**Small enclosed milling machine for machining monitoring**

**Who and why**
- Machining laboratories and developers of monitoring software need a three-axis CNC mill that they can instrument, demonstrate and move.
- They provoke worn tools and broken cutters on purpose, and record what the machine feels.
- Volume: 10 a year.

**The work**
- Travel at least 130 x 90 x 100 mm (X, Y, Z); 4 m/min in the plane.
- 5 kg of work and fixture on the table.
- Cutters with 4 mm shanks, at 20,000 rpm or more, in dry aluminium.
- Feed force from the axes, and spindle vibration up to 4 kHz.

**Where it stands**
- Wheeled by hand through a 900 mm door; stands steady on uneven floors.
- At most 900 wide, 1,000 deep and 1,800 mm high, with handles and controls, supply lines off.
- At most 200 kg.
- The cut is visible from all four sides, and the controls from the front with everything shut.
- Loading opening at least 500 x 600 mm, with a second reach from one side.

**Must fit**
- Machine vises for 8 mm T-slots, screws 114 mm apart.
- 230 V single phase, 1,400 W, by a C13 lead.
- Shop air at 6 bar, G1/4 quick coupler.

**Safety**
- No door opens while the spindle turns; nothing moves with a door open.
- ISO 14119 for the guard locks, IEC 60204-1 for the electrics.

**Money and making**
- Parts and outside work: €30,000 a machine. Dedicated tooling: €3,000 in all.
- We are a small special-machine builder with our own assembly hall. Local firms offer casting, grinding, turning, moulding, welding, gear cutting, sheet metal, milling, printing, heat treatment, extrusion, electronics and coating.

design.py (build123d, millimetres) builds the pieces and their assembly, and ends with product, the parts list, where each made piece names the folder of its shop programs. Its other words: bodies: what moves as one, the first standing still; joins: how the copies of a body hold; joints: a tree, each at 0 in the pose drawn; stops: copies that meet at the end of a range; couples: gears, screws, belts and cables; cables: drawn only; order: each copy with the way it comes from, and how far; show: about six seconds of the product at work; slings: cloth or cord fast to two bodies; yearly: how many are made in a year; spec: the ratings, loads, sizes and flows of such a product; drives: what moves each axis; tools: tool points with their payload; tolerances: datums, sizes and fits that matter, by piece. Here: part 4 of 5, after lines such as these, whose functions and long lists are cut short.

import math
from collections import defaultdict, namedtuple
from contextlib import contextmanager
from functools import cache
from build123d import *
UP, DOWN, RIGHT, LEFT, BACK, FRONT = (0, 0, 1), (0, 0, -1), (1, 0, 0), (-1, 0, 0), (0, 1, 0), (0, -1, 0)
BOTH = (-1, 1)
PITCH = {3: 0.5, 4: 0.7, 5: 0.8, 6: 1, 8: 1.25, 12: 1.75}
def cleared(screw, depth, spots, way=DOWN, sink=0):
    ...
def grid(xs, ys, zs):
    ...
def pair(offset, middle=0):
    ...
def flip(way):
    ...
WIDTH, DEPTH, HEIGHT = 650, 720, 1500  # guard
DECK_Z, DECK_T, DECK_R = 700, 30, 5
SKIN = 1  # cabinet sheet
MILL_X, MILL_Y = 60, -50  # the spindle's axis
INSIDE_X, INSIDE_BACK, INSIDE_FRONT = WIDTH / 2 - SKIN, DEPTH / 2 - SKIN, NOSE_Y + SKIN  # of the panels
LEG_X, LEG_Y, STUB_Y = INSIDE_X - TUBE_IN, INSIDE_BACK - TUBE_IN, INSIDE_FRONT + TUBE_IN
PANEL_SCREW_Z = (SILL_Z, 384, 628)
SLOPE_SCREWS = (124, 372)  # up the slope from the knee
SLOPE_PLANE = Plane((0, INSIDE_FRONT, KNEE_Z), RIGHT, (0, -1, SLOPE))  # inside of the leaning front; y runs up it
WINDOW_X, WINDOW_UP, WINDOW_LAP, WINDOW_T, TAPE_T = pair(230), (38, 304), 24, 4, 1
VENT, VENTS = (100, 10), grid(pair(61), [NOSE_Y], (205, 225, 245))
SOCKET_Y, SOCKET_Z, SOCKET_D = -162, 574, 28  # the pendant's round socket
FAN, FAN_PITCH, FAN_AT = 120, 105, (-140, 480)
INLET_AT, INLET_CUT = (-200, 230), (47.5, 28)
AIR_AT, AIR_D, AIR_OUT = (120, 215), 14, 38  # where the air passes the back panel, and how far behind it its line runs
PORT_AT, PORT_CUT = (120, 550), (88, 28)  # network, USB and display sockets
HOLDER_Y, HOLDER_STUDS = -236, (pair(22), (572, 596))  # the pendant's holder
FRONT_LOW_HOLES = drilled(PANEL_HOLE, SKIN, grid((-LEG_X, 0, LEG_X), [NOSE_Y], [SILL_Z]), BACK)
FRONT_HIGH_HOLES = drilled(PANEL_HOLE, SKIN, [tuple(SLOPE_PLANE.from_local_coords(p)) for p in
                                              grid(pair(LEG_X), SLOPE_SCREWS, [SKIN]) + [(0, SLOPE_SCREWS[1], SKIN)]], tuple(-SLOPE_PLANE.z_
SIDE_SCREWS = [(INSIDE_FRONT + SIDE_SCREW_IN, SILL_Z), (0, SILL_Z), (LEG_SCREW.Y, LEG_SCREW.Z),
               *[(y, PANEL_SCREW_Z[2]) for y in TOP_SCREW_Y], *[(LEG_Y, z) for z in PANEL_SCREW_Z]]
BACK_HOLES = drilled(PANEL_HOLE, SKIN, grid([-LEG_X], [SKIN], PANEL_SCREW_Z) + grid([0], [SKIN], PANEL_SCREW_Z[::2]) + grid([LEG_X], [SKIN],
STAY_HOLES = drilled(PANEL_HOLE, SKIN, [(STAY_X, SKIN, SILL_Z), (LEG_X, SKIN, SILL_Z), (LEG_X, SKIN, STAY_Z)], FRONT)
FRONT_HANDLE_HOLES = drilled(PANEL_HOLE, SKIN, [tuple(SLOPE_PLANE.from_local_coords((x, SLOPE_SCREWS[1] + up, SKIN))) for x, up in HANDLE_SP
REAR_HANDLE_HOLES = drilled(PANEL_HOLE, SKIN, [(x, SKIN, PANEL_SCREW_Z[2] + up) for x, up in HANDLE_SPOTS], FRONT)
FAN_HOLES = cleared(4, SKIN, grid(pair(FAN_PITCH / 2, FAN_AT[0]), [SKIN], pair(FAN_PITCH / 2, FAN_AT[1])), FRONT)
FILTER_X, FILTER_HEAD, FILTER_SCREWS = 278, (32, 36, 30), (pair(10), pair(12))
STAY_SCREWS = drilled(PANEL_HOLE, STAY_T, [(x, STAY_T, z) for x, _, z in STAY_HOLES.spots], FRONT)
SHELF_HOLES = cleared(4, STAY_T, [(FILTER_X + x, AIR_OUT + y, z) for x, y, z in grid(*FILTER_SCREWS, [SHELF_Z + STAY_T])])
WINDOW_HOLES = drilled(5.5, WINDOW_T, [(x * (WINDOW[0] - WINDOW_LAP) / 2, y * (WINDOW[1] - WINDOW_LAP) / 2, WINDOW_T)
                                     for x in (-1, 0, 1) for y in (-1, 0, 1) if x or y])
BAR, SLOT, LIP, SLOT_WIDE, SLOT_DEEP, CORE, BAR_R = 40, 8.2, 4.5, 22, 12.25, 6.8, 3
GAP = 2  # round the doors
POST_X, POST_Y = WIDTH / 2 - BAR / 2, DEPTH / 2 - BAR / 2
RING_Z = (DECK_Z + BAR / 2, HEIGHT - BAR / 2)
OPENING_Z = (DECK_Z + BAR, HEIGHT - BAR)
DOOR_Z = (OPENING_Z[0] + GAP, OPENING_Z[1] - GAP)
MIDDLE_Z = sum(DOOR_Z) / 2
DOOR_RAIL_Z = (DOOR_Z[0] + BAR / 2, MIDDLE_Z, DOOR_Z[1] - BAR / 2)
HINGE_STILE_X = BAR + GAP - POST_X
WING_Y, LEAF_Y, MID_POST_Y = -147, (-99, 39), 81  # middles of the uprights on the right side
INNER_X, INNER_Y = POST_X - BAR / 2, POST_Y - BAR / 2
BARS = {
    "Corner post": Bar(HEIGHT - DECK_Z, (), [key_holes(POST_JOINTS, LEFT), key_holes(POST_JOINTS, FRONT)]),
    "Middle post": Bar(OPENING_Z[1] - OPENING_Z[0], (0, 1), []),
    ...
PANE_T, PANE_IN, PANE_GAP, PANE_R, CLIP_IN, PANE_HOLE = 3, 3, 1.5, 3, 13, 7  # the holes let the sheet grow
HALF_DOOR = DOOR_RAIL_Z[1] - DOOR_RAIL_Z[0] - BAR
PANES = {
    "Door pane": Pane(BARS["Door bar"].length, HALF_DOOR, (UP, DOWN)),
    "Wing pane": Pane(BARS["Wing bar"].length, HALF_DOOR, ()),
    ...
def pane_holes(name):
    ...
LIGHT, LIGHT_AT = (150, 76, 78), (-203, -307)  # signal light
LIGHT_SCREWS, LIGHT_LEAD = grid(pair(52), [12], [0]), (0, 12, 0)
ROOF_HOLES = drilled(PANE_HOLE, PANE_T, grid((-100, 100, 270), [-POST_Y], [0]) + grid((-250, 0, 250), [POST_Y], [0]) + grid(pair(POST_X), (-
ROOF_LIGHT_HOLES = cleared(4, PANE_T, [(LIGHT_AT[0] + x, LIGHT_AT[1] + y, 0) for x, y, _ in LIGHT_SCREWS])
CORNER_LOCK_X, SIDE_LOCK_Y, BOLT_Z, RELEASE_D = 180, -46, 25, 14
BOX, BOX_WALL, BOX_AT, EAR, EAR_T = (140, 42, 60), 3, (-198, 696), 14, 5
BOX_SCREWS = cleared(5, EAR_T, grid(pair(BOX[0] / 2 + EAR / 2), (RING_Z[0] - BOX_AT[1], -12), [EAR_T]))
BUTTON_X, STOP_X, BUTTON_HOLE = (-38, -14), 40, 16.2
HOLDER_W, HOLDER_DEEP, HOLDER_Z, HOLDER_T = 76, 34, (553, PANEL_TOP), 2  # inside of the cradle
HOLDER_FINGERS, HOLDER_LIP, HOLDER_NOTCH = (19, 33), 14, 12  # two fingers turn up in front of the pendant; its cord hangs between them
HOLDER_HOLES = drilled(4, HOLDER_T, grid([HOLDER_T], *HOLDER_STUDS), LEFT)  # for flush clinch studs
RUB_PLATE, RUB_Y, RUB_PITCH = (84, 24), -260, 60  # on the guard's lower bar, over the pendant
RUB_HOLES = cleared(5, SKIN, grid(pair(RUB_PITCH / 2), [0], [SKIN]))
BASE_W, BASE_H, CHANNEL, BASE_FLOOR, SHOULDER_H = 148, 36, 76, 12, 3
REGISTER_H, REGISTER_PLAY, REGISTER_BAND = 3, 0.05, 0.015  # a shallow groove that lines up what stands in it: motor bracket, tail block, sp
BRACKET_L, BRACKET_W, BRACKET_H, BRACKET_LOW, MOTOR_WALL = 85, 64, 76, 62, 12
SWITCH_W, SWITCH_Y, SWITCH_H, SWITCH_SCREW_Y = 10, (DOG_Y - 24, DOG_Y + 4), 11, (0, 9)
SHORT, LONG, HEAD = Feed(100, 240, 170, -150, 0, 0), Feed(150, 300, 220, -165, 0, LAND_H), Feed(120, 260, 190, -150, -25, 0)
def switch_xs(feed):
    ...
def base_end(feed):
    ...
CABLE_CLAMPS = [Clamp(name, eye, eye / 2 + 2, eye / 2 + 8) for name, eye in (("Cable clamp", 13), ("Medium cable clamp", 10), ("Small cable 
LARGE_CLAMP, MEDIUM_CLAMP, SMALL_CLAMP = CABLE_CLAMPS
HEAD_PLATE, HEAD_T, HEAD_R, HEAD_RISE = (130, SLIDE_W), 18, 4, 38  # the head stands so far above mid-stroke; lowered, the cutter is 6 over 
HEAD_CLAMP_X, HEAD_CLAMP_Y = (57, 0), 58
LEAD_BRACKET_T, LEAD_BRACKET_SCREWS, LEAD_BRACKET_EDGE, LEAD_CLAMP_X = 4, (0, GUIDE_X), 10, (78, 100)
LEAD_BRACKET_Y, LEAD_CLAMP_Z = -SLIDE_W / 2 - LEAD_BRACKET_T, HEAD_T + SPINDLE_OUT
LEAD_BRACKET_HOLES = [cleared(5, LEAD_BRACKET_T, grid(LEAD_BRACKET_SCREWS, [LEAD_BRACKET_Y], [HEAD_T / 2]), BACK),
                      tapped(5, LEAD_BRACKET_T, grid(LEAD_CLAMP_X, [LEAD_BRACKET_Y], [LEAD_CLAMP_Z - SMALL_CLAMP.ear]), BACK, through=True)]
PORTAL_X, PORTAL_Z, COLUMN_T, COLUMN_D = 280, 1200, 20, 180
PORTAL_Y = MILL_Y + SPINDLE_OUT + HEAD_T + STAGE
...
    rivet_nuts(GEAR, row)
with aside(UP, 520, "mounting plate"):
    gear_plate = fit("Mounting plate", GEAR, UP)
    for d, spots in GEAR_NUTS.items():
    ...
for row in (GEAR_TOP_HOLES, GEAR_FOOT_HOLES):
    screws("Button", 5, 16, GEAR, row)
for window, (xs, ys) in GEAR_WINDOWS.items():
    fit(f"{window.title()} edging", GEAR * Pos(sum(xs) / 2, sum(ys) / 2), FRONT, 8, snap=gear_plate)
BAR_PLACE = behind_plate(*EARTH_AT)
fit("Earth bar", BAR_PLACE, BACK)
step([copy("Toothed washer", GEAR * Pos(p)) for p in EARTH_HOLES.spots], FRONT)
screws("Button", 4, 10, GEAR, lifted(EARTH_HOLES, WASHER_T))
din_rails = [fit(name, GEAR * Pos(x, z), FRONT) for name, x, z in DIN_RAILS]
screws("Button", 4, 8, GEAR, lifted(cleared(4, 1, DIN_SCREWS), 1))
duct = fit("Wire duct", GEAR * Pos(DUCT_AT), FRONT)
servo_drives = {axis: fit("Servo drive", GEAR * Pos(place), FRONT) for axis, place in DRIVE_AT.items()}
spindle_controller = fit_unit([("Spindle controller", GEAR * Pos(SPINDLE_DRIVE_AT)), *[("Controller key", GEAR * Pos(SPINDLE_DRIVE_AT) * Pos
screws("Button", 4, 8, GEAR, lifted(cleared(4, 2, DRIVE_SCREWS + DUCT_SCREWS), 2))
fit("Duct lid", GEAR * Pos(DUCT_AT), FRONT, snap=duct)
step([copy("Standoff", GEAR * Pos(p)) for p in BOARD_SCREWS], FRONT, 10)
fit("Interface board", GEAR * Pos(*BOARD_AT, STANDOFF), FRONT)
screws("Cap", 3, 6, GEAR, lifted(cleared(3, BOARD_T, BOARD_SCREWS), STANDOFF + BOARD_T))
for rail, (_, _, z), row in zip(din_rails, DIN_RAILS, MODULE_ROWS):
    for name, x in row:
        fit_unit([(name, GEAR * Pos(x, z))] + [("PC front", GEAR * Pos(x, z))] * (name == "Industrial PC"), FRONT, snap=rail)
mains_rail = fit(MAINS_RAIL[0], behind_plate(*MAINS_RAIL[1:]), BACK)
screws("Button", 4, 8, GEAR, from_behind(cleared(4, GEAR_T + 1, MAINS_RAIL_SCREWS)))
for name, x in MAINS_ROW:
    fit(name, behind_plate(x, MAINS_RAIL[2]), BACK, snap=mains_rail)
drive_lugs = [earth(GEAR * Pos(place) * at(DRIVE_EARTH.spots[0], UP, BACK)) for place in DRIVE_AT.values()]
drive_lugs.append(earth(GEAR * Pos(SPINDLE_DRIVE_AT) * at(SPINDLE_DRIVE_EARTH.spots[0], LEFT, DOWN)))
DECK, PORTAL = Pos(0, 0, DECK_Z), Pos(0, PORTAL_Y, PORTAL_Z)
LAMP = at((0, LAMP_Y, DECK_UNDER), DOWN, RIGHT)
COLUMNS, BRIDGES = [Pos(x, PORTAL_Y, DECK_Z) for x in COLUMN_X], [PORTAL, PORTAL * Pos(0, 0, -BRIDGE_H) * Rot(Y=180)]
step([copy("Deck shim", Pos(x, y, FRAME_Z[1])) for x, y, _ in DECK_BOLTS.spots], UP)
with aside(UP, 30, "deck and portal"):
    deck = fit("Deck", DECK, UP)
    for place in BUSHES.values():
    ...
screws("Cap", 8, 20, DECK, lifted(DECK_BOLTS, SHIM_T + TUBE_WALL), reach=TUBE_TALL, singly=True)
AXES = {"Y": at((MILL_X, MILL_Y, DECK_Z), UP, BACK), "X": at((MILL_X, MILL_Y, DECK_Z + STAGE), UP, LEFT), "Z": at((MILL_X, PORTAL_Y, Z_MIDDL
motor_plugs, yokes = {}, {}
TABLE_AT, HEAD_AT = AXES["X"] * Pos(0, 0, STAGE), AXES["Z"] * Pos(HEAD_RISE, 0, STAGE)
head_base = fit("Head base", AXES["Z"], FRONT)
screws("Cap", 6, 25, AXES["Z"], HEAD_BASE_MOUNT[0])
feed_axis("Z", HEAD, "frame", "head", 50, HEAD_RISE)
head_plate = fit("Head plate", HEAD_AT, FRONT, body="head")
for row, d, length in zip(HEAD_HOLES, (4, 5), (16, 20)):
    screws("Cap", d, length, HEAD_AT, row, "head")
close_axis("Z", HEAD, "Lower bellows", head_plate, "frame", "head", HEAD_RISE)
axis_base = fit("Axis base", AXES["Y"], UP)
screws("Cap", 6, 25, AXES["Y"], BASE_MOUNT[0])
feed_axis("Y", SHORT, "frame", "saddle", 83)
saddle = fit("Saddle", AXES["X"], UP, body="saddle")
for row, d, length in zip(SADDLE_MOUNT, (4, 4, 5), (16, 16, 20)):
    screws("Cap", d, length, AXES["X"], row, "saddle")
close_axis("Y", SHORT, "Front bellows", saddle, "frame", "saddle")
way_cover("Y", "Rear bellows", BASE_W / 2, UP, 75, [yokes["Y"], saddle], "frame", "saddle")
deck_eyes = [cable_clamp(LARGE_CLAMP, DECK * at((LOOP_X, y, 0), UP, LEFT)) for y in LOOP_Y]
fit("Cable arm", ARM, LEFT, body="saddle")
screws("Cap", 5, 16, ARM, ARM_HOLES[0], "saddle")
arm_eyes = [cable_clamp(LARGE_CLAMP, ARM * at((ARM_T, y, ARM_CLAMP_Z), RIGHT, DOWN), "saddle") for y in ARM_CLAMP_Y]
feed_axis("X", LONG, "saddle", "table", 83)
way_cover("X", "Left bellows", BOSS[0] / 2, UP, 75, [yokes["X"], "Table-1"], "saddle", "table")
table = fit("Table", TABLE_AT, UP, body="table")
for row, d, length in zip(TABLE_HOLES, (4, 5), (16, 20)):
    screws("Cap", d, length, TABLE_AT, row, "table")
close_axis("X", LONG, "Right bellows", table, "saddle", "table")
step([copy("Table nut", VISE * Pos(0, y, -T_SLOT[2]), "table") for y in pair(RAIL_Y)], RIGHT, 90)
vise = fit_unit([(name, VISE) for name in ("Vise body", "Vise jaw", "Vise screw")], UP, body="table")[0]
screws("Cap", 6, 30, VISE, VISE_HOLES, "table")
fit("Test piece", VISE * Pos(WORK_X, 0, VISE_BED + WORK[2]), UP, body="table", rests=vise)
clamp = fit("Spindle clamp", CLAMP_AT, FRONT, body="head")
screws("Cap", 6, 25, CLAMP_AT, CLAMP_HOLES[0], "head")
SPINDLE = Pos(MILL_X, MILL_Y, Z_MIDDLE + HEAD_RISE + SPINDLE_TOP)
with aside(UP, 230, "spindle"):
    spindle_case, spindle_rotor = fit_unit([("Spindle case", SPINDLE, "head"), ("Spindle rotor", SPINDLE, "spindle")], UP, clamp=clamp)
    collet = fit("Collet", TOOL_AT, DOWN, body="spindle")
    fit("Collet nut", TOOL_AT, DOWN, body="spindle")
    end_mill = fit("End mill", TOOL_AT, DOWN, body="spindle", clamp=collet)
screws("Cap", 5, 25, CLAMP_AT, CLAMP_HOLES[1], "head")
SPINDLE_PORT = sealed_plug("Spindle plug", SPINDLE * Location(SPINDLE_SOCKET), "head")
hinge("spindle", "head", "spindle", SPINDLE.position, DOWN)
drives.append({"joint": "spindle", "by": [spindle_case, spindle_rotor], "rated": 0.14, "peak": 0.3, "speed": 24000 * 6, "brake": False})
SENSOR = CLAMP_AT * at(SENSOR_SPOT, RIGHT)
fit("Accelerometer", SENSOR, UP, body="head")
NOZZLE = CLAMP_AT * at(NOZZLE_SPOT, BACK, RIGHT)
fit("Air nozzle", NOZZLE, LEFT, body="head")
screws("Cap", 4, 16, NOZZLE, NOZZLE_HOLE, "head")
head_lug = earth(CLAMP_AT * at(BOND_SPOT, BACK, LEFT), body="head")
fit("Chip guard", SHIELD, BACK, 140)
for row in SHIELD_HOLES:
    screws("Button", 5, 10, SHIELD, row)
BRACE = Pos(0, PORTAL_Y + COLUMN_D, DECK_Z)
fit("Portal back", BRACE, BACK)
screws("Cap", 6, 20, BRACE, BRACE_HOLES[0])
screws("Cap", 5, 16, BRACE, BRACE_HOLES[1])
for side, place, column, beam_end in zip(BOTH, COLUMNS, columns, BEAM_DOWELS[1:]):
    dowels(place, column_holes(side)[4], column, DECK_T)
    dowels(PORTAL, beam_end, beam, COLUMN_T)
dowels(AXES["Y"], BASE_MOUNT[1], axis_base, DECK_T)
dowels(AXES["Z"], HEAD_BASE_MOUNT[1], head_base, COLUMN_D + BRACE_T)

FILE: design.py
head_eyes = [cable_clamp(size, HEAD_AT * at((x, HEAD_CLAMP_Y - size.ear, HEAD_T + REGISTER_H), UP, BACK), "head") for size, x in zip(CABLE_CLAMPS[1:], HEAD_CLAMP_X)]
fit("Lead bracket", HEAD_AT, RIGHT, body="head")
screws("Cap", 5, 16, HEAD_AT, LEAD_BRACKET_HOLES[0], "head")
bracket_eyes = [cable_clamp(SMALL_CLAMP, HEAD_AT * at((x, LEAD_BRACKET_Y, LEAD_CLAMP_Z), FRONT, DOWN), "head") for x in LEAD_CLAMP_X]
hose_eyes, spindle_eyes = ([*[cable_clamp(size, at((on_beam, PORTAL_Y, z), FRONT, LEFT)) for z in BEAM_CLAMP_Z],
                            cable_clamp(size, BRIDGES[1] * at((-under, BRIDGE_CLAMP_Y, 0), UP, RIGHT))]
                           for size, on_beam, under in ((MEDIUM_CLAMP, HOSES_X, HOSES_X), (SMALL_CLAMP, *SPINDLE_LEAD_X)))
cable_clamp(LARGE_CLAMP, PORTAL * at((Z_LEADS_X, BRIDGE_CLAMP_Y, 0), UP, LEFT))
for z in BRACE_CLAMP_Z:
    cable_clamp(LARGE_CLAMP, at((Z_LEADS_X, BRACE.position.Y + BRACE_T, z), BACK, RIGHT))
AIR = at((0, PORTAL_Y, DECK_Z), FRONT, RIGHT)
fit("Air panel", AIR, FRONT)
screws("Button", 5, 12, AIR, AIR_MOUNT)
for z in AIR_ROWS:
    air_units = [(name, AIR * Pos(x, z, AIR_T)) for name, x in (("Air regulator", REGULATOR_X), ("Air valve", VALVE_X))]
    fit_unit(air_units, FRONT)
    for _, place in air_units:
        screws("Cap", 4, 8, place, AIR_FEET)
FLOW = AIR * at((*FLOW_AT, 0), DOWN, LEFT)
fit("Flow switch", FLOW, BACK)
screws("Cap", 4, 8, FLOW, FLOW_FEET)


# ---------------------------------------------------------------- 6. guard and doors
def lying(start, along):
    return at(start, along, Vector(UP).cross(Vector(along)))


def slide_in(name, place, way, travel, body="frame"):
    """A bar with a screw started in each tapped end; their heads slide along the slots of its neighbours."""
    bar = BARS[name]
    with aside(way, travel, f"{name} {len(places[name]) + 1}"):
        made = fit(name, place, UP, body=body)
        for end in bar.ends:
            screws("Button", 8, 20, place, lifted(cleared(8, LIP, [(0, 0, end * bar.length)], DOWN if end else UP), LIP), body)
    return made


def glaze(name, middle, out, body="frame"):
    pane, frame = PANES[name], at(middle, out, Vector(UP).cross(Vector(out)))
    x, y = pane.width / 2, pane.height / 2
    clips = [("Corner clip", (sx * x, sy * y), turn, (1, 1, 0)) for sx, sy, turn in ((-1, -1, 0), (1, -1, 90), (1, 1, 180), (-1, 1, 270))]
    clips += [("Edge clip", (edge[0] * x, edge[2] * y), {DOWN: 0, RIGHT: 90, UP: 180, LEFT: 270}[edge], BACK) for edge in pane.edges]
    for clip, point, turn, way in clips:
        place = frame * Pos(point) * Rot(Z=turn)
        fit(clip, place, heading(place, way), 8, body, clamp=bar_at(spot(place, (20 * way[0], -BAR / 2, -BAR / 2))))
    made = fit(name, frame * Pos(0, 0, -PANE_IN), out, body=body)
    screws("Button", 5, 16, frame * Pos(0, 0, -PANE_IN), pane_holes(name), body)
    return made


def bar_at(point):
    """The profile whose core passes through the point."""
    for name, bar in BARS.items():
        for i, place in enumerate(places[name], 1):
            local = spot(place.inverse(), point)
            if math.hypot(local.X, local.Y) < 1 and 0 < local.Z < bar.length:
                return f"{name}-{i}"


def on_bar(parts, place, pitch, thick=FITTING_WEB, body="frame"):
    """A lock, its tongue or a stop, screwed to the inside of a bar."""
    row = cleared(5, FITTING_WEB, grid(pair(pitch / 2), [0], [FITTING_WEB]))
    slot_nuts(place, row, heading(place, RIGHT), body)
    made = fit_unit([(name, place, *own_body) for name, *own_body in parts], heading(place, UP), body=body)
    screws("Cap", 5, 12, place, row, body, reach=thick - FITTING_WEB)
    return made


def inside_front(x, z):
    return at((x, -INNER_Y, z), BACK, LEFT)


def inside_right(y, z):
    return at((INNER_X, y, z), LEFT, FRONT)


def door_pull(y, body):
    place, row = at((WIDTH / 2, y, MIDDLE_Z), RIGHT, BACK), cleared(5, 3, grid([0], pair(PULL_SCREW), [3]))
    slot_nuts(place, row, UP, body)
    made = fit("Door pull", place, RIGHT, body=body)
    screws("Button", 5, 12, place, row, body)
    return made


def hang(door, axis, out, x_dir, heights):
    for z in heights:
        place = at((*axis, z), Vector(x_dir).cross(-Vector(out)), x_dir)
        rows = {body: cleared(5, HINGE_T, grid([side * HINGE_SCREW[0]], [0], pair(HINGE_SCREW[1])), BACK) for side, body in zip(BOTH, ("frame", door))}
        for body, row in rows.items():
            slot_nuts(place, row, UP, body)
        leaves = fit_unit([("Hinge frame leaf", place), ("Hinge door leaf", place, door)], out)
        for body, row in rows.items():
            screws("Countersunk", 5, 16, place, row, body)
    return leaves


GUARD_H = HEIGHT - DECK_Z
with aside(UP, GUARD_H, "guard frame"):
    slide_in("Middle post", Pos(POST_X, MID_POST_Y, OPENING_Z[0]), UP, 20)
    for z in RING_Z:
        slide_in("Side bar", lying((POST_X, -INNER_Y, z), BACK), FRONT, INNER_Y - MID_POST_Y + 20)
    for z in RING_Z:
        place = lying((-INNER_X, -POST_Y, z), RIGHT)
        bar = slide_in("Front bar", place, LEFT, BAR)
        fit("End cap", place * Pos(0, 0, BARS["Front bar"].length), RIGHT, clamp=bar)
    for x, y in ((-POST_X, -POST_Y), (POST_X, POST_Y)):
        fit("Corner post", Pos(x, y, DECK_Z), UP, GUARD_H)
    for z in RING_Z:
        slide_in("Side bar", lying((-POST_X, -INNER_Y, z), BACK), UP, HEIGHT - z + BAR)
        slide_in("Back bar", lying((-INNER_X, POST_Y, z), RIGHT), UP, HEIGHT - z + BAR)
    fit("Corner post", Pos(-POST_X, POST_Y, DECK_Z), UP, GUARD_H)
screws("Cap", 6, 40, DECK, lifted(cleared(6, BAR, HOLD_SPOTS), BAR - SLOT_DEEP), reach=SLOT_DEEP, singly=True)
glaze("Left pane", (-WIDTH / 2, 0, MIDDLE_Z), LEFT)
glaze("Back pane", (0, DEPTH / 2, MIDDLE_Z), BACK)
right_pane = glaze("Right pane", (WIDTH / 2, INNER_Y - PANES["Right pane"].width / 2, MIDDLE_Z), RIGHT)
door_stops = {door: [on_bar([["Door stop"], ["Door buffer"]], inside(along, z) * Rot(Z=turn), BUFFER_PITCH, FITTING_T) for z, turn in zip(RING_Z, (180, 0))]
              for door, inside, along in (("corner", inside_front, 250), ("side", inside_right, LEAF_Y[0]))}
joins.extend([buffer, stop, "glue"] for both in door_stops.values() for stop, buffer in both)  # the rubber is sold bonded to its stop
LOCKS = {"corner": inside_front(CORNER_LOCK_X, RING_Z[1]), "side": inside_right(SIDE_LOCK_Y, RING_Z[1])}
locks = {door: on_bar([["Door switch"], ["Lock bolt", f"{door} bolt"]], place, LOCK_PITCH, LOCK_T) for door, place in LOCKS.items()}
unlocked = {door: {bolt: [0, 0, BOLT_LIFT]} for door, (_, bolt) in locks.items()}
PANE_ZS, DOOR_H = pair((HALF_DOOR + BAR) / 2, MIDDLE_Z), BARS["Door stile"].length
with aside(FRONT, 260, "corner door", aside=unlocked["corner"]):
    fit("Corner stile", Pos(POST_X, -POST_Y, DOOR_Z[0]), UP, body="corner door")
    for z in DOOR_RAIL_Z:
        slide_in("Door bar", lying((HINGE_STILE_X + BAR / 2, -POST_Y, z), RIGHT), UP, DOOR_Z[1] - z + BAR, "corner door")
        slide_in("Wing bar", lying((POST_X, -INNER_Y, z), BACK), UP, DOOR_Z[1] - z + BAR, "corner door")
    fit("Door stile", Pos(HINGE_STILE_X, -POST_Y, DOOR_Z[0]), UP, DOOR_H, "corner door")
    wing_stile = fit("Door stile", Pos(POST_X, WING_Y, DOOR_Z[0]) * Rot(Z=90), UP, DOOR_H, "corner door")
    fit("Door seal", Pos(POST_X, WING_Y + BAR / 2, DOOR_Z[0]), BACK, 10, "corner door", snap=wing_stile)
    for z in PANE_ZS:
        glaze("Door pane", (INNER_X - PANES["Door pane"].width / 2, -DEPTH / 2, z), FRONT, "corner door")
        glaze("Wing pane", (WIDTH / 2, PANES["Wing pane"].width / 2 - INNER_Y, z), RIGHT, "corner door")
    door_pull(WING_Y, "corner door")
    corner_target, = on_bar([["Door target"]], LOCKS["corner"] * Pos(0, TONGUE_Y, 0), LOCK_PITCH, body="corner door")
CORNER_PIN, SIDE_PIN = (-INNER_X + GAP / 2, -DEPTH / 2 - HINGE_T), (WIDTH / 2 + HINGE_T, MID_POST_Y - BAR / 2 - GAP / 2)
corner_leaves = hang("corner door", CORNER_PIN, FRONT, RIGHT, (868, MIDDLE_Z, 1364))
with aside(RIGHT, 90, "side door", aside=unlocked["side"]):
    leaf_stile = fit("Door stile", Pos(POST_X, LEAF_Y[0], DOOR_Z[0]) * Rot(Z=90), UP, body="side door")
    for z in DOOR_RAIL_Z[::2]:
        slide_in("Leaf bar", lying((POST_X, LEAF_Y[0] + BAR / 2, z), BACK), UP, DOOR_Z[1] - z + BAR, "side door")
    fit("Door stile", Pos(POST_X, LEAF_Y[1], DOOR_Z[0]) * Rot(Z=90), UP, DOOR_H, "side door")
    glaze("Leaf pane", (WIDTH / 2, sum(LEAF_Y) / 2, MIDDLE_Z), RIGHT, "side door")
    side_pull = door_pull(LEAF_Y[0], "side door")
    side_target, = on_bar([["Door target"]], LOCKS["side"] * Pos(0, TONGUE_Y, 0), LOCK_PITCH, body="side door")
hang("side door", SIDE_PIN, RIGHT, FRONT, pair(248, MIDDLE_Z))
for door, pin, axis, wide, target, shut_on, open_on in (("corner", CORNER_PIN, DOWN, 180, corner_target, "Door bar-3", corner_leaves),
                                                        ("side", SIDE_PIN, UP, 168.5, side_target, leaf_stile, [side_pull, right_pane])):
    (lock, bolt), slide, swing = locks[door], f"{door} bolt", f"{door} door"
    joints.append({"name": slide, "type": "slide", "on": "frame", "moves": slide, "at": listed(spot(LOCKS[door], (0, TONGUE_Y, BOLT_Z))), "axis": listed(UP), "range": [0, BOLT_LIFT]})
    drives.append({"joint": slide, "by": [lock, bolt], "rated": 5, "peak": 10, "speed": 120, "brake": False})
    hinge(swing, "frame", swing, (*pin, MIDDLE_Z), axis, range=[0, wide], after={slide: BOLT_LIFT}, holds_by=[bolt, target])
    stops += [{"joint": slide, "at": end, "between": [bolt, lock]} for end in (0, BOLT_LIFT)]
    stops += [{"joint": swing, "at": 0, "between": [shut_on, door_stops[door][1][1]]}, {"joint": swing, "at": wide, "between": open_on}]
RUB = at((WIDTH / 2, RUB_Y, RING_Z[0]), RIGHT, BACK)
slot_nuts(RUB, RUB_HOLES, BACK)
fit("Rub plate", RUB, RIGHT)
screws("Button", 5, 10, RUB, RUB_HOLES)
CLIP_X, CLIP_Y = INNER_X - CABLE_CLIP_UP, INNER_Y - CABLE_CLIP_UP  # where leads run along the top bars
for side, y in ((-1, -260), (-1, 0), (-1, 280), (1, 130), (1, 280)):
    place = at((side * INNER_X, y, RING_Z[1]), (-side, 0, 0), UP)
    fit("Cable clip", place, heading(place, UP), 8, clamp=bar_at(spot(place, (0, 0, -BAR / 2))))
ROOF = Pos(0, 0, HEIGHT + PANE_T)
for p in ROOF_HOLES.spots:
    slot_nuts(ROOF, ROOF_HOLES._replace(spots=[p]), RIGHT if abs(p[1]) == POST_Y else BACK)
with aside(UP, 20, "roof"):
    fit("Roof", ROOF, UP)
    lenses = [(f"{colour} lens", ROOF * Pos(LIGHT_AT) * Pos(x, 0, 0)) for colour, x in zip(("Green", "Amber", "Red"), LENS_X)]
    fit_unit([("Signal light body", ROOF * Pos(LIGHT_AT)), *lenses], UP)
    screws("Button", 4, 10, ROOF, from_behind(ROOF_LIGHT_HOLES))
screws("Button", 5, 12, ROOF, ROOF_HOLES)

# ---------------------------------------------------------------- 7. plugs, panels, button box and pendant
drive_plugs = {axis: {name: plug(SOCKET_PLUGS[name], servo_drives[axis], GEAR * Pos(place) * Pos(p)) for name, p in DRIVE_SOCKETS.items()} for axis, place in DRIVE_AT.items()}
spindle_plugs = {name: plug(SPINDLE_PLUGS[name], spindle_controller, GEAR * Pos(SPINDLE_DRIVE_AT) * Pos(p)) for name, p in SPINDLE_SOCKETS.items()}
coupler_plugs, pc_plugs = ([plug(kind, f"{name}-1", places[name][0] * Location(plane)) for kind, plane in MODULES[name].sockets] for name in ("Bus coupler", "Industrial PC"))

REAR = Pos(0, INSIDE_BACK, 0)
FAN_PLACE = at((FAN_AT[0], INSIDE_BACK, FAN_AT[1]), FRONT, RIGHT)
INLET, AIR_INLET, PORT = (at((x, DEPTH / 2, z), BACK, LEFT) for x, z in (INLET_AT, AIR_AT, PORT_AT))
BRANCH = AIR_INLET * Pos(0, 0, -AIR_STEM)
PRESSURE_SWITCH = BRANCH * at(GAUGE_PORT, RIGHT)
for row in (BACK_HOLES, STAY_HOLES, REAR_HANDLE_HOLES):
    rivet_nuts(REAR, row)
with aside(BACK, 70, "back panel"):
    back_panel = fit("Back panel", REAR, BACK)
    fit("Fan", FAN_PLACE, FRONT)
    screws("Button", 4, 8, REAR, FAN_HOLES)
    lugs["back"] = earth(REAR * at((0, 0, INLET_AT[1]), FRONT, LEFT), back_panel)
    fit("Mains inlet", INLET, BACK, 30, snap=back_panel)
    fit("Air inlet", AIR_INLET, BACK, 30)
    fit("Air inlet nut", AIR_INLET * Pos(0, 0, -SKIN - 5), FRONT, 30)
    fit("Air branch", BRANCH, FRONT)
    fit("Pressure switch", PRESSURE_SWITCH, LEFT)
    service_port = fit("Service port", PORT, BACK, 35, snap=back_panel)
    port_plugs = [plug(kind, service_port, PORT * Location(plane)) for kind, plane in PORT_INSIDE.items()]
screws("Button", 5, 16, REAR, BACK_HOLES)
lifting_handles(at((0, DEPTH / 2, PANEL_SCREW_Z[2]), BACK, LEFT))
STAY, FILTER = Pos(0, DEPTH / 2, 0), Pos(FILTER_X, DEPTH / 2 + AIR_OUT, AIR_AT[1])
TUBE_FITTING, AIR_COUPLER = (FILTER * at(mouth, flip(way), UP) for mouth, way in FILTER_PORTS)
with aside(BACK, 30, "air filter"):  # its threads are made up on the bench; a push-in tube joins it to the elbow, so nothing has to turn in place
    fit("Air filter", FILTER, UP)
    fit("Air coupler", AIR_COUPLER, RIGHT)
    fit("Tube fitting", TUBE_FITTING, LEFT)
    fit("Filter bracket", STAY, UP, 110)
    screws("Button", 4, 10, STAY, SHELF_HOLES)
screws("Button", 5, 20, STAY, STAY_SCREWS)
SOCKET, HOLDER = at((WIDTH / 2, SOCKET_Y, SOCKET_Z), RIGHT, BACK), Pos(WIDTH / 2, HOLDER_Y, 0)
for side, name in zip(BOTH, ("Left panel", "Right panel")):
    out = (side, 0, 0)
    row = cleared(5, SKIN, [(side * WIDTH / 2, y, z) for y, z in SIDE_SCREWS], flip(out))
    rivet_nuts(WORLD, row)
    with aside(out, 20, name.lower()):
        panel = fit(name, Pos(INSIDE_X if side > 0 else -WIDTH / 2, 0, 0), out)
        lugs[name] = earth(at((side * INSIDE_X, 120, INLET_AT[1]), flip(out), BACK), panel)
        if side > 0:
            with aside(RIGHT, 12, "pendant holder"):
                holder = fit("Pendant holder", HOLDER, RIGHT)
                for p in HOLDER_HOLES.spots:
                    fit("Clinch stud", HOLDER * at(p, LEFT), RIGHT, 12, press=holder)
            step([copy("Self-locking nut", HOLDER * at((-SKIN, y, z), LEFT)) for _, y, z in HOLDER_HOLES.spots], LEFT, 10)
    screws("Button", 5, 16, WORLD, row)
fit_unit([("Pendant socket", SOCKET), ("Pendant plug", SOCKET)], RIGHT, 25, snap=panel)
for row in (FRONT_LOW_HOLES, FRONT_HIGH_HOLES, FRONT_HANDLE_HOLES):
    rivet_nuts(WORLD, row)
with aside(FRONT, 30, "front panel"):
    front_panel = fit("Front panel", WORLD, FRONT)
    lugs["front"] = earth(at((255, INSIDE_FRONT, 185), BACK, DOWN), front_panel)
    window_at, inward = Location(SLOPE_PLANE) * Pos(0, sum(WINDOW_UP) / 2, 0), -SLOPE_PLANE.z_dir
    window_studs = [window_at * at((x, y, 0), DOWN) for x, y, _ in WINDOW_HOLES.spots]
    for place in window_studs:
        weld_stud("Window stud", place, front_panel)
    tape = fit("Window tape", window_at * Pos(0, 0, -TAPE_T), inward, glue=front_panel)
    fit("Window", window_at * Pos(0, 0, -TAPE_T - WINDOW_T), inward, glue=tape)
    for name, behind in (("Large washer", 0), ("Self-locking nut", 1)):
        step([copy(name, place * Pos(0, 0, TAPE_T + WINDOW_T + behind)) for place in window_studs], inward, 10)
    fit("Filter mat", at((0, INSIDE_FRONT, VENTS[1][2]), FRONT, RIGHT), BACK, glue=front_panel)  # on hook-and-loop tape, so that it can be changed
for row in (FRONT_LOW_HOLES, FRONT_HIGH_HOLES):
    screws("Button", 5, 16, WORLD, row)
lifting_handles(Location(SLOPE_PLANE) * Pos(0, SLOPE_SCREWS[1], SKIN))

BOX_PLACE = at((BOX_AT[0], -DEPTH / 2, BOX_AT[1]), FRONT, RIGHT)
slot_nuts(BOX_PLACE, BOX_SCREWS._replace(spots=[p for p in BOX_SCREWS.spots if p[1] > 0]), RIGHT)
box = fit("Button box", BOX_PLACE, FRONT)
screws("Button", 5, 16, BOX_PLACE, BOX_SCREWS)
for name, x in zip(("Start button", "Off button"), BUTTON_X):
    fit(name, BOX_PLACE * Pos(x, 0, BOX[2]), FRONT, 30, snap=box)
fit_unit([(name, BOX_PLACE * Pos(STOP_X, 0, BOX[2])) for name in ("Emergency stop body", "Emergency stop head")], FRONT, 35, snap=box)
PENDANT_AT = at((WIDTH / 2 + HOLDER_T, HOLDER_Y, HOLDER_Z[0]), RIGHT, BACK)
DIAL_AT = PENDANT_AT * Pos(0, PENDANT_DIAL_Y, PENDANT[2])
fit_unit([("Pendant magnet", PENDANT_AT), ("Pendant", PENDANT_AT), ("Pendant dial", DIAL_AT, "handwheel")], UP, magnet=holder)
by_path((0, 0, HOLDER_LIP + 2), (2 * HOLDER_DEEP, 0, 0))  # it is lifted over the fingers
hinge("handwheel", "frame", "handwheel", DIAL_AT.position, RIGHT, holds_by="hand")

# ================================================================ cables and hoses
# Mains, 230 V 6 A, on 3 x 1 mm2: inlet > breaker C10 > line filter > 24 V supply, and > contactor 1 > contactor 2 > mains terminals >
#   three servo drives and the spindle controller, each on a way of its own.
# Earth, 2.5 mm2: the inlet's goes to the earth bar. Frame, deck, each panel, the head, line filter, 24 V supply, mains terminals and each
#   of the four drives have their own lead to it; motors and spindle are earthed through a core of their cables as well.
# 24 V, 10 A, from the supply to the terminal groups and back, on two cores of 2.5 mm2, with a 2 A fuse in each branch: PC 1.3 A, coupler and terminals 1 A, the logic of
#   four drives 0.3 A each, safety relay and contactor coils 0.6 A, standstill monitor and two lock solenoids 0.7 A, interface board with
#   Z brake and limit switches 0.5 A, lamp 0.3 A, fan 0.2 A; through output terminals, valves 0.2 A and signal light 0.1 A (a four-core
#   cable: three colours and their return). Its 0 V is earthed at the supply, and only there, so an earth fault blows the fuse of its branch.
# X, Y, Z servo, 1.6 A rated and 4.9 A peak: a 4 x 0.75 motor cable and an encoder cable from its own drive (2 A, 6 A peak).
# Six limit switches: interface board > input terminals.
# Spindle, 350 W: one hybrid cable for flexing, with phases, earth and five shielded Hall cores; at the spindle controller it forks to the
#   phase plug and the Hall plug. Accelerometer: coaxial lead to the IEPE terminal.
# Air: the pressure switch at the inlet and the flow switch after the cooling valve each go to an input terminal. The spindle is stopped, and
#   does not start, under 3 bar, under 50 l/min (valve shut, regulator turned down, hose kinked) and over 100 l/min (hose off).
# Stop chain, category 1; X is a way of the safety terminals:
#   channel 1: S11 > emergency stop > X1 > pendant's stop > X3 > X7 > both door locks > X9 > S12;
#   channel 2: S21 > emergency stop > X2 > pendant's stop > X4 > X8 > both door locks > X10 > S22;
#   reset: S33 > start button > X15 > mirror contact 21-22 of contactor 1 > that of contactor 2 > S34, so a welded one keeps the machine off;
#   at once: 24 V > 13-14 > input terminal, and the CNC brakes all drives (the spindle in 0.1 s);
#   at once: the board's 24 V > 23-24 > Z brake coil, 0.3 A > the board's transistor, which an output terminal switches and an input terminal watches;
#   after 0.5 s: 24 V > 37-38 > coil of contactor 1, and > X11 > first channel of safe torque off; 24 V > 47-48 > coil of contactor 2, and > X12 >
#   second channel. That four-core lead is looped on through all four drives, and returns by X13 and X14.
# Door locks, shut by springs: after the off button, output terminal > 13-14 of the standstill monitor, which watches the spindle's phases >
#   X5 > both solenoids > X6 > 0 V. Without power, a triangular key opens each from the roof; that opens its contacts too.
# Pendant: socket > encoder and input terminals. EtherCAT: PC > coupler > X, Y, Z drive > spindle controller.
# The leads that follow head and saddle are made for flexing, gripped at both ends of their loops, and bend on a radius of 45 or more through the strokes.
# Programs, screen, keyboard and measured data: network, USB and display leads from the PC to the service port in the back panel.
cables = []
BLACK, GREY, PALE, GREEN, BLUE, ORANGE = "black rubber", "grey rubber", "#e6e8de rubber", "#c9d6b8 rubber", "#3d5a8c rubber", "#e8875a rubber"
EARTH, YELLOW = "#7fa83c rubber", "#c9a94a rubber"
FIXED_BEND = 3.3  # diameters, where a lead lies still


def bent(body, corners, radius):
    """Points and headings along straight runs whose corners are rounded."""
    corners = [Vector(c) for c in corners]
    legs = [b - a for a, b in zip(corners, corners[1:])]
    points = [(corners[0], legs[0])]
    for corner, before, after in zip(corners[1:], legs, legs[1:]):
        reach = radius * math.tan(math.radians(before.get_angle(after)) / 2)
        points += [(corner - before.normalized() * reach, before), (corner + after.normalized() * reach, after)]
    points.append((corners[-1], legs[-1]))
    kept = [points[0]] + [new for old, new in zip(points, points[1:]) if (new[0] - old[0]).length > 0.5]
    return [[body, listed(point), listed(way.normalized())] for point, way in kept]


def cable(d, finish, *runs, bend=FIXED_BEND):
    """Each run lies on one body, with bends of so many diameters; between two runs the cable hangs free."""
    cables.append({"d": d, "finish": finish, "through": [point for body, corners in runs for point in bent(body, corners, bend * d)]})


def looped(d, finish, moving, fixed, radius=None):
    """A lead that follows a slide: a run on it, a free loop, and a run on the frame. The loop rises to its crown on that radius, or is a half circle."""
    first, second = (bent(body, corners, FIXED_BEND * d) for body, corners in (moving, fixed))
    start, way, end = Vector(first[-1][1]), Vector(first[-1][2]), Vector(second[0][1])
    across = end - start - way * way.dot(end - start)
    crown = start + (way + across.normalized()) * (radius or across.length / 2)
    cables.append({"d": d, "finish": finish, "through": [*first, [moving[0], listed(crown), listed(across.normalized())], *second]})


def draped(d, finish, points):
    """A hose or cord that hangs in curves: a body, a point and a heading for each place that it passes."""
    cables.append({"d": d, "finish": finish, "through": [[body, listed(point), listed(Vector(way).normalized())] for body, point, way in points]})


def terminal(name, label, number=0):
    return spot(places[name][number], terminals(name)[label])


def relay(label):
    return terminal("Safety relay", label)


def junction(way, end="b"):
    """A way of the safety terminals: the field's leads come to a, the cabinet's links to b."""
    return terminal("Safety terminals", f"{way}{end}")


def channel(number, label="1"):
    return terminal("Bus terminal", label, number)


supply_ways = (terminal("Terminal group", label, number) for label in "12345" for number in range(6))


def poles():
    """Plus and 0 V of the next free fused way."""
    way = next(supply_ways)
    return [way + Vector(0, 0, z) for z in pair(-1.5)]


def board_plug(x, y):
    return spot(GEAR, (BOARD_AT[0] + x, BOARD_AT[1] + y, STANDOFF + BOARD_T))


Loom = namedtuple("Loom", "y out x zs")  # the looms run round the window, in front of the controls, and round the mains rail behind them
FRONT_LOOM, REAR_LOOM, LOOM_PITCH = Loom(-318, -1, 258, (228, 586)), Loom(-10, 1, 222, (335, 500)), 4


def onto(start, end, d, loom=FRONT_LOOM):
    """From start out to the looms, along them, and back into a terminal."""
    layer, place = (LOOM_PITCH * n for n in divmod(len(cables) % 15, 5))
    ends = [(start[0], start[2]), (end.X, end.Z)]
    levels = [loom.zs[z > 400] - place for _, z in ends]
    side = math.copysign(loom.x + place, start[0] + end.X)
    ways = [(start[0], levels[0]), *[(side, z) for z in levels if levels[0] != levels[1]], (end.X, levels[1])]
    corners = [Vector(x, loom.y + loom.out * layer, z) for x, z in (ends[0], *ways, ends[1])]

    def tight(before, corner, after):
        return min((corner - before).length, (after - corner).length) < 7 * d or (corner - before).get_angle(after - corner) > 100

    while cut := [i for i in range(1, len(corners) - 1) if tight(*corners[i - 1:i + 2])]:
        del corners[cut[0]]
    return [start, *corners, end]


def link(d, finish, start, end, loom=FRONT_LOOM):
    cable(d, finish, ("frame", onto(tuple(start), end, d, loom)))


used = defaultdict(int)


def lane(way, columns, pitch):
    """The next free place in a bush or a window."""
    row, column = divmod(used[way], columns)
    used[way] += 1
    return (column - (columns - 1) / 2) * pitch, row * pitch


def through_plate(behind, end, d, loom=FRONT_LOOM):
    """From a point behind the mounting plate, through its nearer window."""
    window = "left" if end.X < -100 else "right"
    xs, zs = GEAR_WINDOWS[window]
    across, down = lane(window + " window", 9 if window == "left" else 3, 10)
    x, z = sum(xs) / 2 + across, zs[1] - 12 - down
    return [(behind[0], behind[1], z) if behind[2] > z + 40 else behind, *onto((x, REAR_LOOM.y, z), end, d, loom)]


def from_rear(start, end, d):
    """From a terminal on the plate's back to one on its face."""
    return [start, *through_plate((start.X, REAR_LOOM.y, start.Z), end, d)]


def down_through(bush, height, end, d=3, loom=FRONT_LOOM):
    """From the given height above a bush in the deck to a terminal."""
    across, along = lane(bush, 3, 9)
    x, y = BUSHES[bush][0] + across, BUSHES[bush][1] + along - 9
    return [(x, y, height), *through_plate((x, y, DECK_Z), end, d, loom)]


def moved(point, x=0, y=0, z=0):
    return tuple(Vector(point) + Vector(x, y, z))


def fan_out(d, finish, ends, length=35):
    """The cores of a lead spread to their terminals; gives the point where its sheath ends."""
    fork = sum(ends, Vector()) / len(ends) + Vector(FRONT) * length
    for end in ends:
        draped(d, finish, [("frame", fork, BACK), ("frame", end, BACK)])
    return fork


BOARD_PLUGS = {"supply": (-18, 30), "brake": (18, 30), "release": (1.25, 38), "signals": (0, -38), "X": (-18, 0), "Y": (0, 0), "Z": (18, 0)}
BUNDLE = [(-3.3, 0), (3, 2.3), (2.6, -2.9), (-1.2, 4.7), (-1.5, -4.6)]  # places in a clamp's eye, for the Z leads of 6, 5, 4, 3 and 3
X_BUNDLE = [(2.5, 0), (-3, 0), (-0.9, 3.9), (-0.9, -3.9)]  # in the wrap of the X leads of 6, 5, 3 and 3
HEAD_BUNDLE = {"cooling": (2, 0), "nozzle": (-2, 0), "earth": (0, 2.9), "coax": (0, -2.9)}  # in the wrap of the head's leads
LOWER_BUNDLE = {"nozzle": (-1.8, 0), "earth": (1.5, 1.6), "coax": (1.5, -1.6)}  # in the head's lower clamp
BRACE_FACE = BRACE.position.Y + BRACE_T + LARGE_CLAMP.high
PAST_CLAMP, LOOP_LEG = BAND_W / 2 + 2, 30  # a lead runs straight so far from a clamp's middle; the legs of the X leads' loop, of which the Y stroke rolls up 27
HEAD_LOOP_R = 52


def x_loop(across=0, up=0):
    """The two ends of the X leads' rolling loop: in the clamps on the cable arm, and in those on the deck."""
    return ([moved(arm_eyes[0], across, -PAST_CLAMP, up), moved(arm_eyes[1], across, LOOP_LEG, up)],
            [moved(deck_eyes[1], across, LOOP_LEG, -up), moved(deck_eyes[0], across, -PAST_CLAMP, -up)])


def from_saddle(d, finish, run, number, end):
    """An X lead: through the loop, and in an arch down into its gland."""
    (first, upper), (lower, last) = x_loop(*X_BUNDLE[number])
    rest = down_through("saddle", DECK_Z + 45, end, d)
    looped(d, finish, ("saddle", [*run, moved(first, y=-18), upper]), ("frame", [lower, moved(last, y=-12), (last[0], last[1] - 37, rest[0][2]), *rest]))


def over_bridge(number, end, d):
    """A lead from the head's side: down on to the bridge, and through its clamps over the back to the deck."""
    across, out = BUNDLE[number]
    x, y, z = Z_LEADS_X + across, BRACE_FACE + out, PORTAL_Z + LARGE_CLAMP.high + out
    return [(x, PORTAL_Y + 55, z), (x, BRACE_FACE + 20, z), (x, y, BRACE_CLAMP_Z[0] + 20), (x, y, BRACE_CLAMP_Z[1] - 20), *down_through("right", DECK_Z + 50, end, d)]


def under_bridge(number):
    """Through the clamp below the bridge: one lead in the middle, and six round it."""
    across, out, _ = Vector(3.5 * bool(number), 0).rotate(Axis.Z, 60 * number)
    return [moved(hose_eyes[2], across, y, out) for y in pair(20)]


def head_loop(x=0, y=0):
    """The two ends of the loop that the head's hoses and small leads make: in the head's upper clamp, and in those on the beam."""
    return ([moved(head_eyes[0], x, y, z) for z in pair(PAST_CLAMP)],
            [moved(hose_eyes[0], x, y, PAST_CLAMP), moved(hose_eyes[1], x, y, -PAST_CLAMP)])


def from_head(d, finish, lead, on_head, beyond):
    """From the head through its clamps and the loop, down the beam."""
    upper, beam_run = head_loop(*HEAD_BUNDLE[lead])
    if lead in LOWER_BUNDLE:
        lower = [moved(head_eyes[1], *LOWER_BUNDLE[lead], z) for z in (-PAST_CLAMP - 12, PAST_CLAMP)]
    else:
        lower = [(*upper[0][:2], on_head[-1][2])]
    looped(d, finish, ("head", [*on_head, *lower, *upper]), ("frame", [beam_run[0], (*beam_run[0][:2], UNDER_BEAM), *beyond]), HEAD_LOOP_R)


def from_z_motor(d, finish, run, number, end):
    rest = over_bridge(number, end, d)
    cable(d, finish, ("frame", [*run, (*rest[0][:2], run[-1][2]), *rest]))


for which, (name, d) in enumerate((("motor", 6), ("encoder", 5))):
    x_plug, y_plug, z_plug = (motor_plugs[axis][which] for axis in "XYZ")
    from_saddle(d, BLACK, [x_plug, moved(x_plug, y=18)], which, drive_plugs["X"][name])
    cable(d, BLACK, ("frame", [y_plug, moved(y_plug, -25), (y_plug.X - 25, y_plug.Y, 835), *down_through("left", 835, drive_plugs["Y"][name], d)]))
    from_z_motor(d, BLACK, [z_plug, moved(z_plug, 20)], which, drive_plugs["Z"][name])
brake_plug = motor_plugs["Z"][2]
from_z_motor(4, BLACK, [brake_plug, moved(brake_plug, 20)], 2, board_plug(*BOARD_PLUGS["brake"]))
for axis, feed in (("X", LONG), ("Y", SHORT), ("Z", HEAD)):
    for i, x in enumerate(switch_xs(feed)):
        y, z, out = -(CHANNEL + BRACKET_W) / 4, BASE_FLOOR + 9 - 3.5 * i, base_end(feed) + 14 + 4 * i
        run = [tuple(spot(AXES[axis], p)) for p in ((x, SWITCH_Y[0], z), (x, y, z), (out, y, z))]
        end = board_plug(*BOARD_PLUGS[axis]) + Vector(0, 0, 4 * BOTH[i])
        if axis == "X":
            from_saddle(3, GREY, run, 2 + i, end)
        elif axis == "Y":
            cable(3, GREY, ("frame", [*run, moved(run[-1], z=105), *down_through("left", run[-1][2] + 105, end)]))
        else:
            from_z_motor(3, GREY, run, 3 + i, end)

UNDER_BEAM, BEHIND_PORTAL = 1027, 980  # where the leads turn under the beam, and where they turn down behind the portal
ARCH_Z = bracket_eyes[1].Z + BAND_W  # the spindle's cable arches over from here, and keeps a radius of 50 through the Z stroke
spindle_fork = fan_out(5, BLACK, [spindle_plugs["motor"], spindle_plugs["Hall"]])
cable(SMALL_CLAMP.eye, BLACK, ("head", [SPINDLE_PORT, (bracket_eyes[0].X, MILL_Y, SPINDLE_PORT.Z), (bracket_eyes[1].X, MILL_Y, ARCH_Z)]),
      ("frame", [(spindle_eyes[0].X, spindle_eyes[0].Y, ARCH_Z), moved(spindle_eyes[1], z=-65), *[moved(spindle_eyes[2], y=y) for y in pair(30)],
                 *down_through("right", BEHIND_PORTAL, spindle_fork, SMALL_CLAMP.eye, FRONT_LOOM._replace(y=spindle_fork.Y - 27))]))
looped(MEDIUM_CLAMP.eye, BLACK, *zip(("head", "frame"), head_loop()), HEAD_LOOP_R)
looped(LARGE_CLAMP.eye, BLACK, *zip(("saddle", "frame"), x_loop()))
SENSOR_PORT = spot(SENSOR, (0, 0, 18))
from_head(3, PALE, "coax", [SENSOR_PORT, moved(SENSOR_PORT, z=14), (head_eyes[1].X, SENSOR_PORT.Y, SENSOR_PORT.Z + 14)],
          [*under_bridge(6), *down_through("middle", BEHIND_PORTAL, channel(10))])


def from_the_top(side, bush, end):
    """To the end of a top bar, and down beside the rear post."""
    return [*[(side * CLIP_X, CLIP_Y, z) for z in (RING_Z[1], 770)], *down_through(bush, 750, end, 5)]


corner_lead, side_in, side_out = (spot(LOCKS[door], (x * LOCK_W / 2, 0, BOLT_Z)) for door, x in (("corner", -1), ("side", 1), ("side", -1)))
locks_fork = fan_out(2, GREY, [junction(way, "a") for way in range(5, 11)])
cable(5, GREY, ("frame", [corner_lead, (side_in.X, corner_lead.Y, side_in.Z), side_in]))
cable(5, GREY, ("frame", [side_out, moved(side_out, y=30), (CLIP_X, MID_POST_Y, RING_Z[1]), *from_the_top(1, "right", locks_fork)]))
LIGHT_PORT = spot(ROOF * Pos(*LIGHT_AT, LIGHT_DEEP / 2), LIGHT_LEAD)
cable(5, GREY, ("frame", [LIGHT_PORT, *[(x, LIGHT_PORT.Y, RING_Z[1]) for x in (LIGHT_PORT.X, -CLIP_X)], *from_the_top(-1, "left", channel(4))]))
for i, z in enumerate(AIR_ROWS):
    coil = spot(AIR, (VALVE_X + 15, z, AIR_T + AIR_UNIT[2] + 9))
    for side, end in zip(BOTH, (channel(6 + i), poles()[1])):
        z_lead = coil.Z + 2 * side
        run = under_bridge((4, 5, 1, 2)[2 * i + (side > 0)])
        cable(2.5, BLACK, ("frame", [(coil.X, coil.Y, z_lead), (HOSES_X + 14, coil.Y, z_lead), *run, *down_through("middle", BEHIND_PORTAL, end)]))
    inlet = spot(AIR, (REGULATOR_X - AIR_UNIT[0] / 2, z, AIR_T + AIR_PORT_Z))
    port, (x, y) = spot(BRANCH, (0, BRANCH_PORTS[i], -BRANCH_L)), BUSHES["air"]
    y += 10 * i - 5
    cable(AIR_TUBE, PALE, ("frame", [port, moved(port, y=-80 - 20 * i), (x, y, port.Z), (x, y, 810), (-296 - 10 * i, y + 20, 875), (-296 - 10 * i, inlet.Y, inlet.Z), inlet]), bend=7 + 2 * i)
cooling_outlet, nozzle_outlet = (spot(AIR, (VALVE_X + AIR_UNIT[0] / 2, z, AIR_T + AIR_PORT_Z)) for z in AIR_ROWS)
flow_in, flow_out = (spot(FLOW, (0, y, FLOW_PORT_Z)) for y in pair(FLOW_L / 2))
cooling_port, nozzle_port = spot(SPINDLE, COOLING_PORT), spot(NOZZLE, NOZZLE_PORT)
cable(4, BLACK, ("frame", [cooling_outlet, moved(cooling_outlet, 22), (cooling_outlet.X + 22, flow_in.Y, flow_in.Z - 20), moved(flow_in, z=-20), flow_in]))
from_head(4, BLACK, "cooling", [cooling_port, moved(cooling_port, -8)], [(flow_out.X, flow_out.Y, UNDER_BEAM), flow_out])
from_head(4, BLACK, "nozzle", [nozzle_port, moved(nozzle_port, z=60)], [(HOSES_X - 2, nozzle_outlet.Y, nozzle_outlet.Z), nozzle_outlet])
flow_lead = spot(FLOW, (0, 0, FLOW_SWITCH[2]))
cable(4, GREY, ("frame", [flow_lead, moved(flow_lead, y=20), *under_bridge(0), *down_through("middle", BEHIND_PORTAL, channel(2, "2"), 4)]))
pressure_lead = spot(PRESSURE_SWITCH, (0, 0, PRESSURE_SWITCH_L))
cable(4, GREY, ("frame", [pressure_lead, moved(pressure_lead, -30), *through_plate(moved(pressure_lead, -30, z=150), channel(2), 4)]))
cable(AIR_TUBE, PALE, ("frame", [spot(TUBE_FITTING, (0, 0, FITTING_L)), spot(AIR_INLET, (-ELBOW_L, 0, AIR_OUT))]))
COUPLER = spot(AIR_COUPLER, (0, 0, COUPLER_L))
draped(10, ORANGE, [("frame", COUPLER, RIGHT), ("frame", (402, 380, 168), (0.1, -0.3, -1)), ("frame", (374, 300, 94), (-0.5, -0.8, -0.35)),
                    ("frame", (318, 170, 70), (-0.7, -0.6, -0.35)), ("frame", (190, 110, 6), LEFT), ("frame", (60, 110, 6), LEFT)])

PENDANT_PORT, PLUG_PORT = spot(PENDANT_AT, (0, -60, PENDANT_LEAD_Z)), spot(SOCKET, (0, 0, ROUND_PLUG_L))
COIL = [(354, HOLDER_Y, 416), (360, HOLDER_Y, 290), (384, -200, 236), (412, SOCKET_Y, 290), (431, SOCKET_Y, 422)]
cable(5, BLACK, ("frame", [PENDANT_PORT, moved(PENDANT_PORT, z=-30), COIL[0]]))
draped(17, BLACK, [("frame", *point) for point in zip(COIL, (DOWN, (0.05, 0, -1), (0.5, 0.86, 0), (0.2, 0, 1), (0.12, 0, 1)))])
cable(5, BLACK, ("frame", [PLUG_PORT, moved(PLUG_PORT, 18), COIL[-1]]))
inside = spot(SOCKET, (0, 0, -20))
pendant_fork = fan_out(2, GREY, [junction(way, "a") for way in range(1, 5)])
for z, end in zip(pair(4), (channel(9, "2"), pendant_fork)):  # handwheel and selectors; the stop's two channels
    cable(5, GREY, ("frame", [moved(inside, z=z), *onto(moved(inside, -17, z=z), end, 5)]))
# Each contact, and the start button's lamp, with the two terminals that it lies between
BUTTON_CIRCUITS = [(BUTTON_X[0] - 3, 26, relay("S33"), junction(15, "a")), (BUTTON_X[0] + 3, 26, channel(5, "2"), poles()[1]), (BUTTON_X[1], 26, poles()[0], channel(0)),
                   (STOP_X - 3, 30, relay("S11"), junction(1)), (STOP_X + 3, 30, relay("S21"), junction(2))]
for i, (x, deep, *ends) in enumerate(BUTTON_CIRCUITS):
    for side, end in zip(BOTH, ends):
        start = spot(BOX_PLACE, (x, 3 * side, BOX[2] - deep))
        hole = (BOX_AT[0] + STOP_X + 1.7 * (i - 2), -DEPTH / 2, DECK_Z + BOX_LEAD_Z + side)
        behind = moved(hole, y=72 + 3 * side)
        cable(1.6, PALE, ("frame", [start, moved(start, y=14 if x < 0 else 8), moved(hole, y=-12), behind, *onto((*behind[:2], 596), end, 1.6)]))

MAINS = spot(INLET, (0, 0, -26))
link(7, BLACK, MAINS, terminal("Breaker", "line"), REAR_LOOM)
for start, end in ((("Breaker", "load"), ("Line filter", "line")), (("Line filter", "drives"), ("Contactor", "2+4")),
                   (("Line filter", "supply"), ("Power supply", "line")), (("Contactor", "1+3"), ("Contactor", "1+3", 1)),
                   (("Contactor", "2+4", 1), ("Mains terminals", "line"))):
    link(6, GREY, terminal(*start), terminal(*end), REAR_LOOM)
all_drives = {**drive_plugs, "spindle": spindle_plugs}
for name, plugs in all_drives.items():
    cable(6, PALE, ("frame", from_rear(terminal("Mains terminals", name), plugs["mains"], 6)))
    link(3, BLUE, next(supply_ways), plugs["logic"])


def lug_lead(lug, *beyond):
    return [spot(lug, p) for p in ((-18, 0, 2.5), *beyond)]


earth_ways = (spot(BAR_PLACE, (x, 0, EARTH_BAR[2])) for x in EARTH_WAYS)
earth_leads = {name: lug_lead(lug, (-40, 0, 2.5), (-55, 0, 35)) for name, lug in lugs.items()}
earth_leads["inlet"] = [moved(MAINS, 12), moved(MAINS, 12, -40)]
earth_leads["front"] += [(LEG_X, y, EARTH_AT[1]) for y in (-300, -70)]  # round the mounting plate's edge
for name, way in zip(("front", "Right panel", "frame", "back", "deck", "inlet", "Left panel"), earth_ways):
    cable(3, EARTH, ("frame", [*earth_leads[name], moved(way, y=40), way]))

for name, way in zip(("Power supply", "Mains terminals", "Line filter"), earth_ways):
    link(3, EARTH, way, terminal(name, "PE"), REAR_LOOM)
for lug, way in zip(drive_lugs[::-1], earth_ways):
    tail, turn = lug_lead(lug, (-32, 0, 2.5))
    cable(3, EARTH, ("frame", [*from_rear(way, turn, 3), tail]))
way, (across, along) = next(earth_ways), lane("middle", 3, 9)
drop = (BUSHES["middle"][0] + across, BUSHES["middle"][1] + along - 9)
from_head(3, EARTH, "earth", lug_lead(head_lug, (-26, 0, 2.5)), [*under_bridge(3), (*drop, BEHIND_PORTAL), (*drop, way.Z + 60), moved(way, y=60), way])

for side, pole in zip(BOTH, ("24V", "0V")):
    cable(4, BLUE, ("frame", from_rear(terminal("Power supply", pole), terminal("Terminal group", pole, 5), 4)))
    for number in range(5):  # the supply loops on from block to block
        start, end = (terminal("Terminal group", pole, n) for n in (number + 1, number))
        cable(4, BLUE, ("frame", [start, *[moved(point, y=-20, z=4 * side) for point in (start, end)], end]))
for end in (board_plug(*BOARD_PLUGS["supply"]), terminal("Bus coupler", "logic"), terminal("Bus coupler", "outputs"), pc_plugs[1]):  # two cores each
    link(3, BLUE, next(supply_ways), end)

# The stop chain, core by core
board_plus, board_release, board_sense, board_coil = (board_plug(*BOARD_PLUGS["release"]) + Vector(2.5 * (pin - 1.5), 0, 0) for pin in range(4))
cores = [*[core for name in ("Safety relay", "Standstill monitor") for core in zip(poles(), (terminal(name, "A1"), terminal(name, "A2")))],
         (junction(3), junction(7)), (junction(9), relay("S12")), (junction(4), junction(8)), (junction(10), relay("S22")),
         (poles()[0], relay("13")), (relay("14"), channel(3)),
         (board_plus, relay("23")), (relay("24"), board_coil), (channel(5), board_release), (board_sense, channel(3, "2")),
         (channel(8), terminal("Standstill monitor", "13")), (terminal("Standstill monitor", "14"), junction(5)), (junction(6), poles()[1])]
rear_cores = [(terminal("Contactor", "21"), junction(15)), (terminal("Contactor", "21", 1), relay("S34"))]
link(2, BLUE, terminal("Contactor", "22"), terminal("Contactor", "22", 1), REAR_LOOM)
for number, (fed, switched) in enumerate((("37", "38"), ("47", "48"))):
    plus, minus = poles()
    cores += [(plus, relay(fed)), (relay(switched), junction(11 + number)), (junction(13 + number), minus)]
    rear_cores += [(terminal("Contactor", "A1", number), relay(switched)), (terminal("Contactor", "A2", number), minus)]
for start, end in cores:
    link(2, BLUE, start, end)
for start, end in rear_cores:
    cable(2, BLUE, ("frame", from_rear(start, end, 2)))
torque_off = [fan_out(2, YELLOW, [junction(way, "a") for way in range(11, 15)]), *[plugs["torque off"] for plugs in all_drives.values()]]
for start, end in zip(torque_off, torque_off[1:]):
    link(4, YELLOW, start, end)
link(4, BLACK, spindle_plugs["motor"], terminal("Standstill monitor", "phases"))

link(4, PALE, board_plug(*BOARD_PLUGS["signals"]), channel(1, "2"))
bus = [pc_plugs[0], *coupler_plugs, *[drive_plugs[axis][name] for axis in "XYZ" for name in ("in", "out")], spindle_plugs["in"]]
for start, end in zip(bus[::2], bus[1::2]):
    link(5, GREEN, start, end)
for start, end, finish in zip(port_plugs, pc_plugs[2:], (GREEN, GREY, BLACK)):
    cable(5, finish, ("frame", [start, *through_plate(moved(start, y=-60), end + Vector(0, 0, 25), 5), end]))
for side, finish, fan_end, lamp_end in zip(BOTH, (BLUE, PALE), poles(), poles()):  # 24 V and its return
    fan_lead, lamp_lead = spot(FAN_PLACE, (FAN / 2, 30 + 2 * side, 12)), spot(LAMP, (LAMP_X[1] - 10, 2 * side, 8))
    cable(2.5, finish, ("frame", [fan_lead, *through_plate(moved(fan_lead, 40 + 2 * side), fan_end, 2.5)]))
    turn = moved(lamp_lead, 90)
    cable(2.5, finish, ("frame", [lamp_lead, turn, (*turn[:2], 230), (lamp_end.X, turn[1], 230), (lamp_end.X, turn[1], lamp_end.Z), lamp_end]))
link(3, EARTH, next(earth_ways), terminal("Power supply", "0V"), REAR_LOOM)  # earths the control circuit, IEC 60204-1

# ================================================================ the product
ALUMINIUM, PROFILE, STEEL, SHEET = "aluminium 6061-T6", "aluminium 6063-T6", "mild steel S235", "steel DC01"
CREAM, DARK, BRIGHT, SMOKE = "#d9d2c0 paint", "#2b2e31 paint", "aluminium", "#16222e clear"


def made(names, material, finish, **more):
    return {name: {"folder": name.lower().replace(" ", "_"), "material": material, "finish": finish, **more} for name in names}


def bought(sold, material, finish, grams, *threads):
    return {"bought": sold, "material": material, "finish": finish, "grams": grams, **({"threads": list(threads)} if threads else {})}


def thread(d, start, end, male=False, pitch=None):
    return {"male": male, "d": d, "pitch": pitch or PITCH[d], "from": listed(start), "to": listed(end)}


def threads(row):
    return [thread(row.d, start, end) for start, end in zip(row.spots, from_behind(row).spots)]


def pipe_thread(mouth, way, length, male):
    return thread(PIPE_THREAD, mouth, Vector(mouth) + Vector(way) * length, male, PIPE_PITCH)
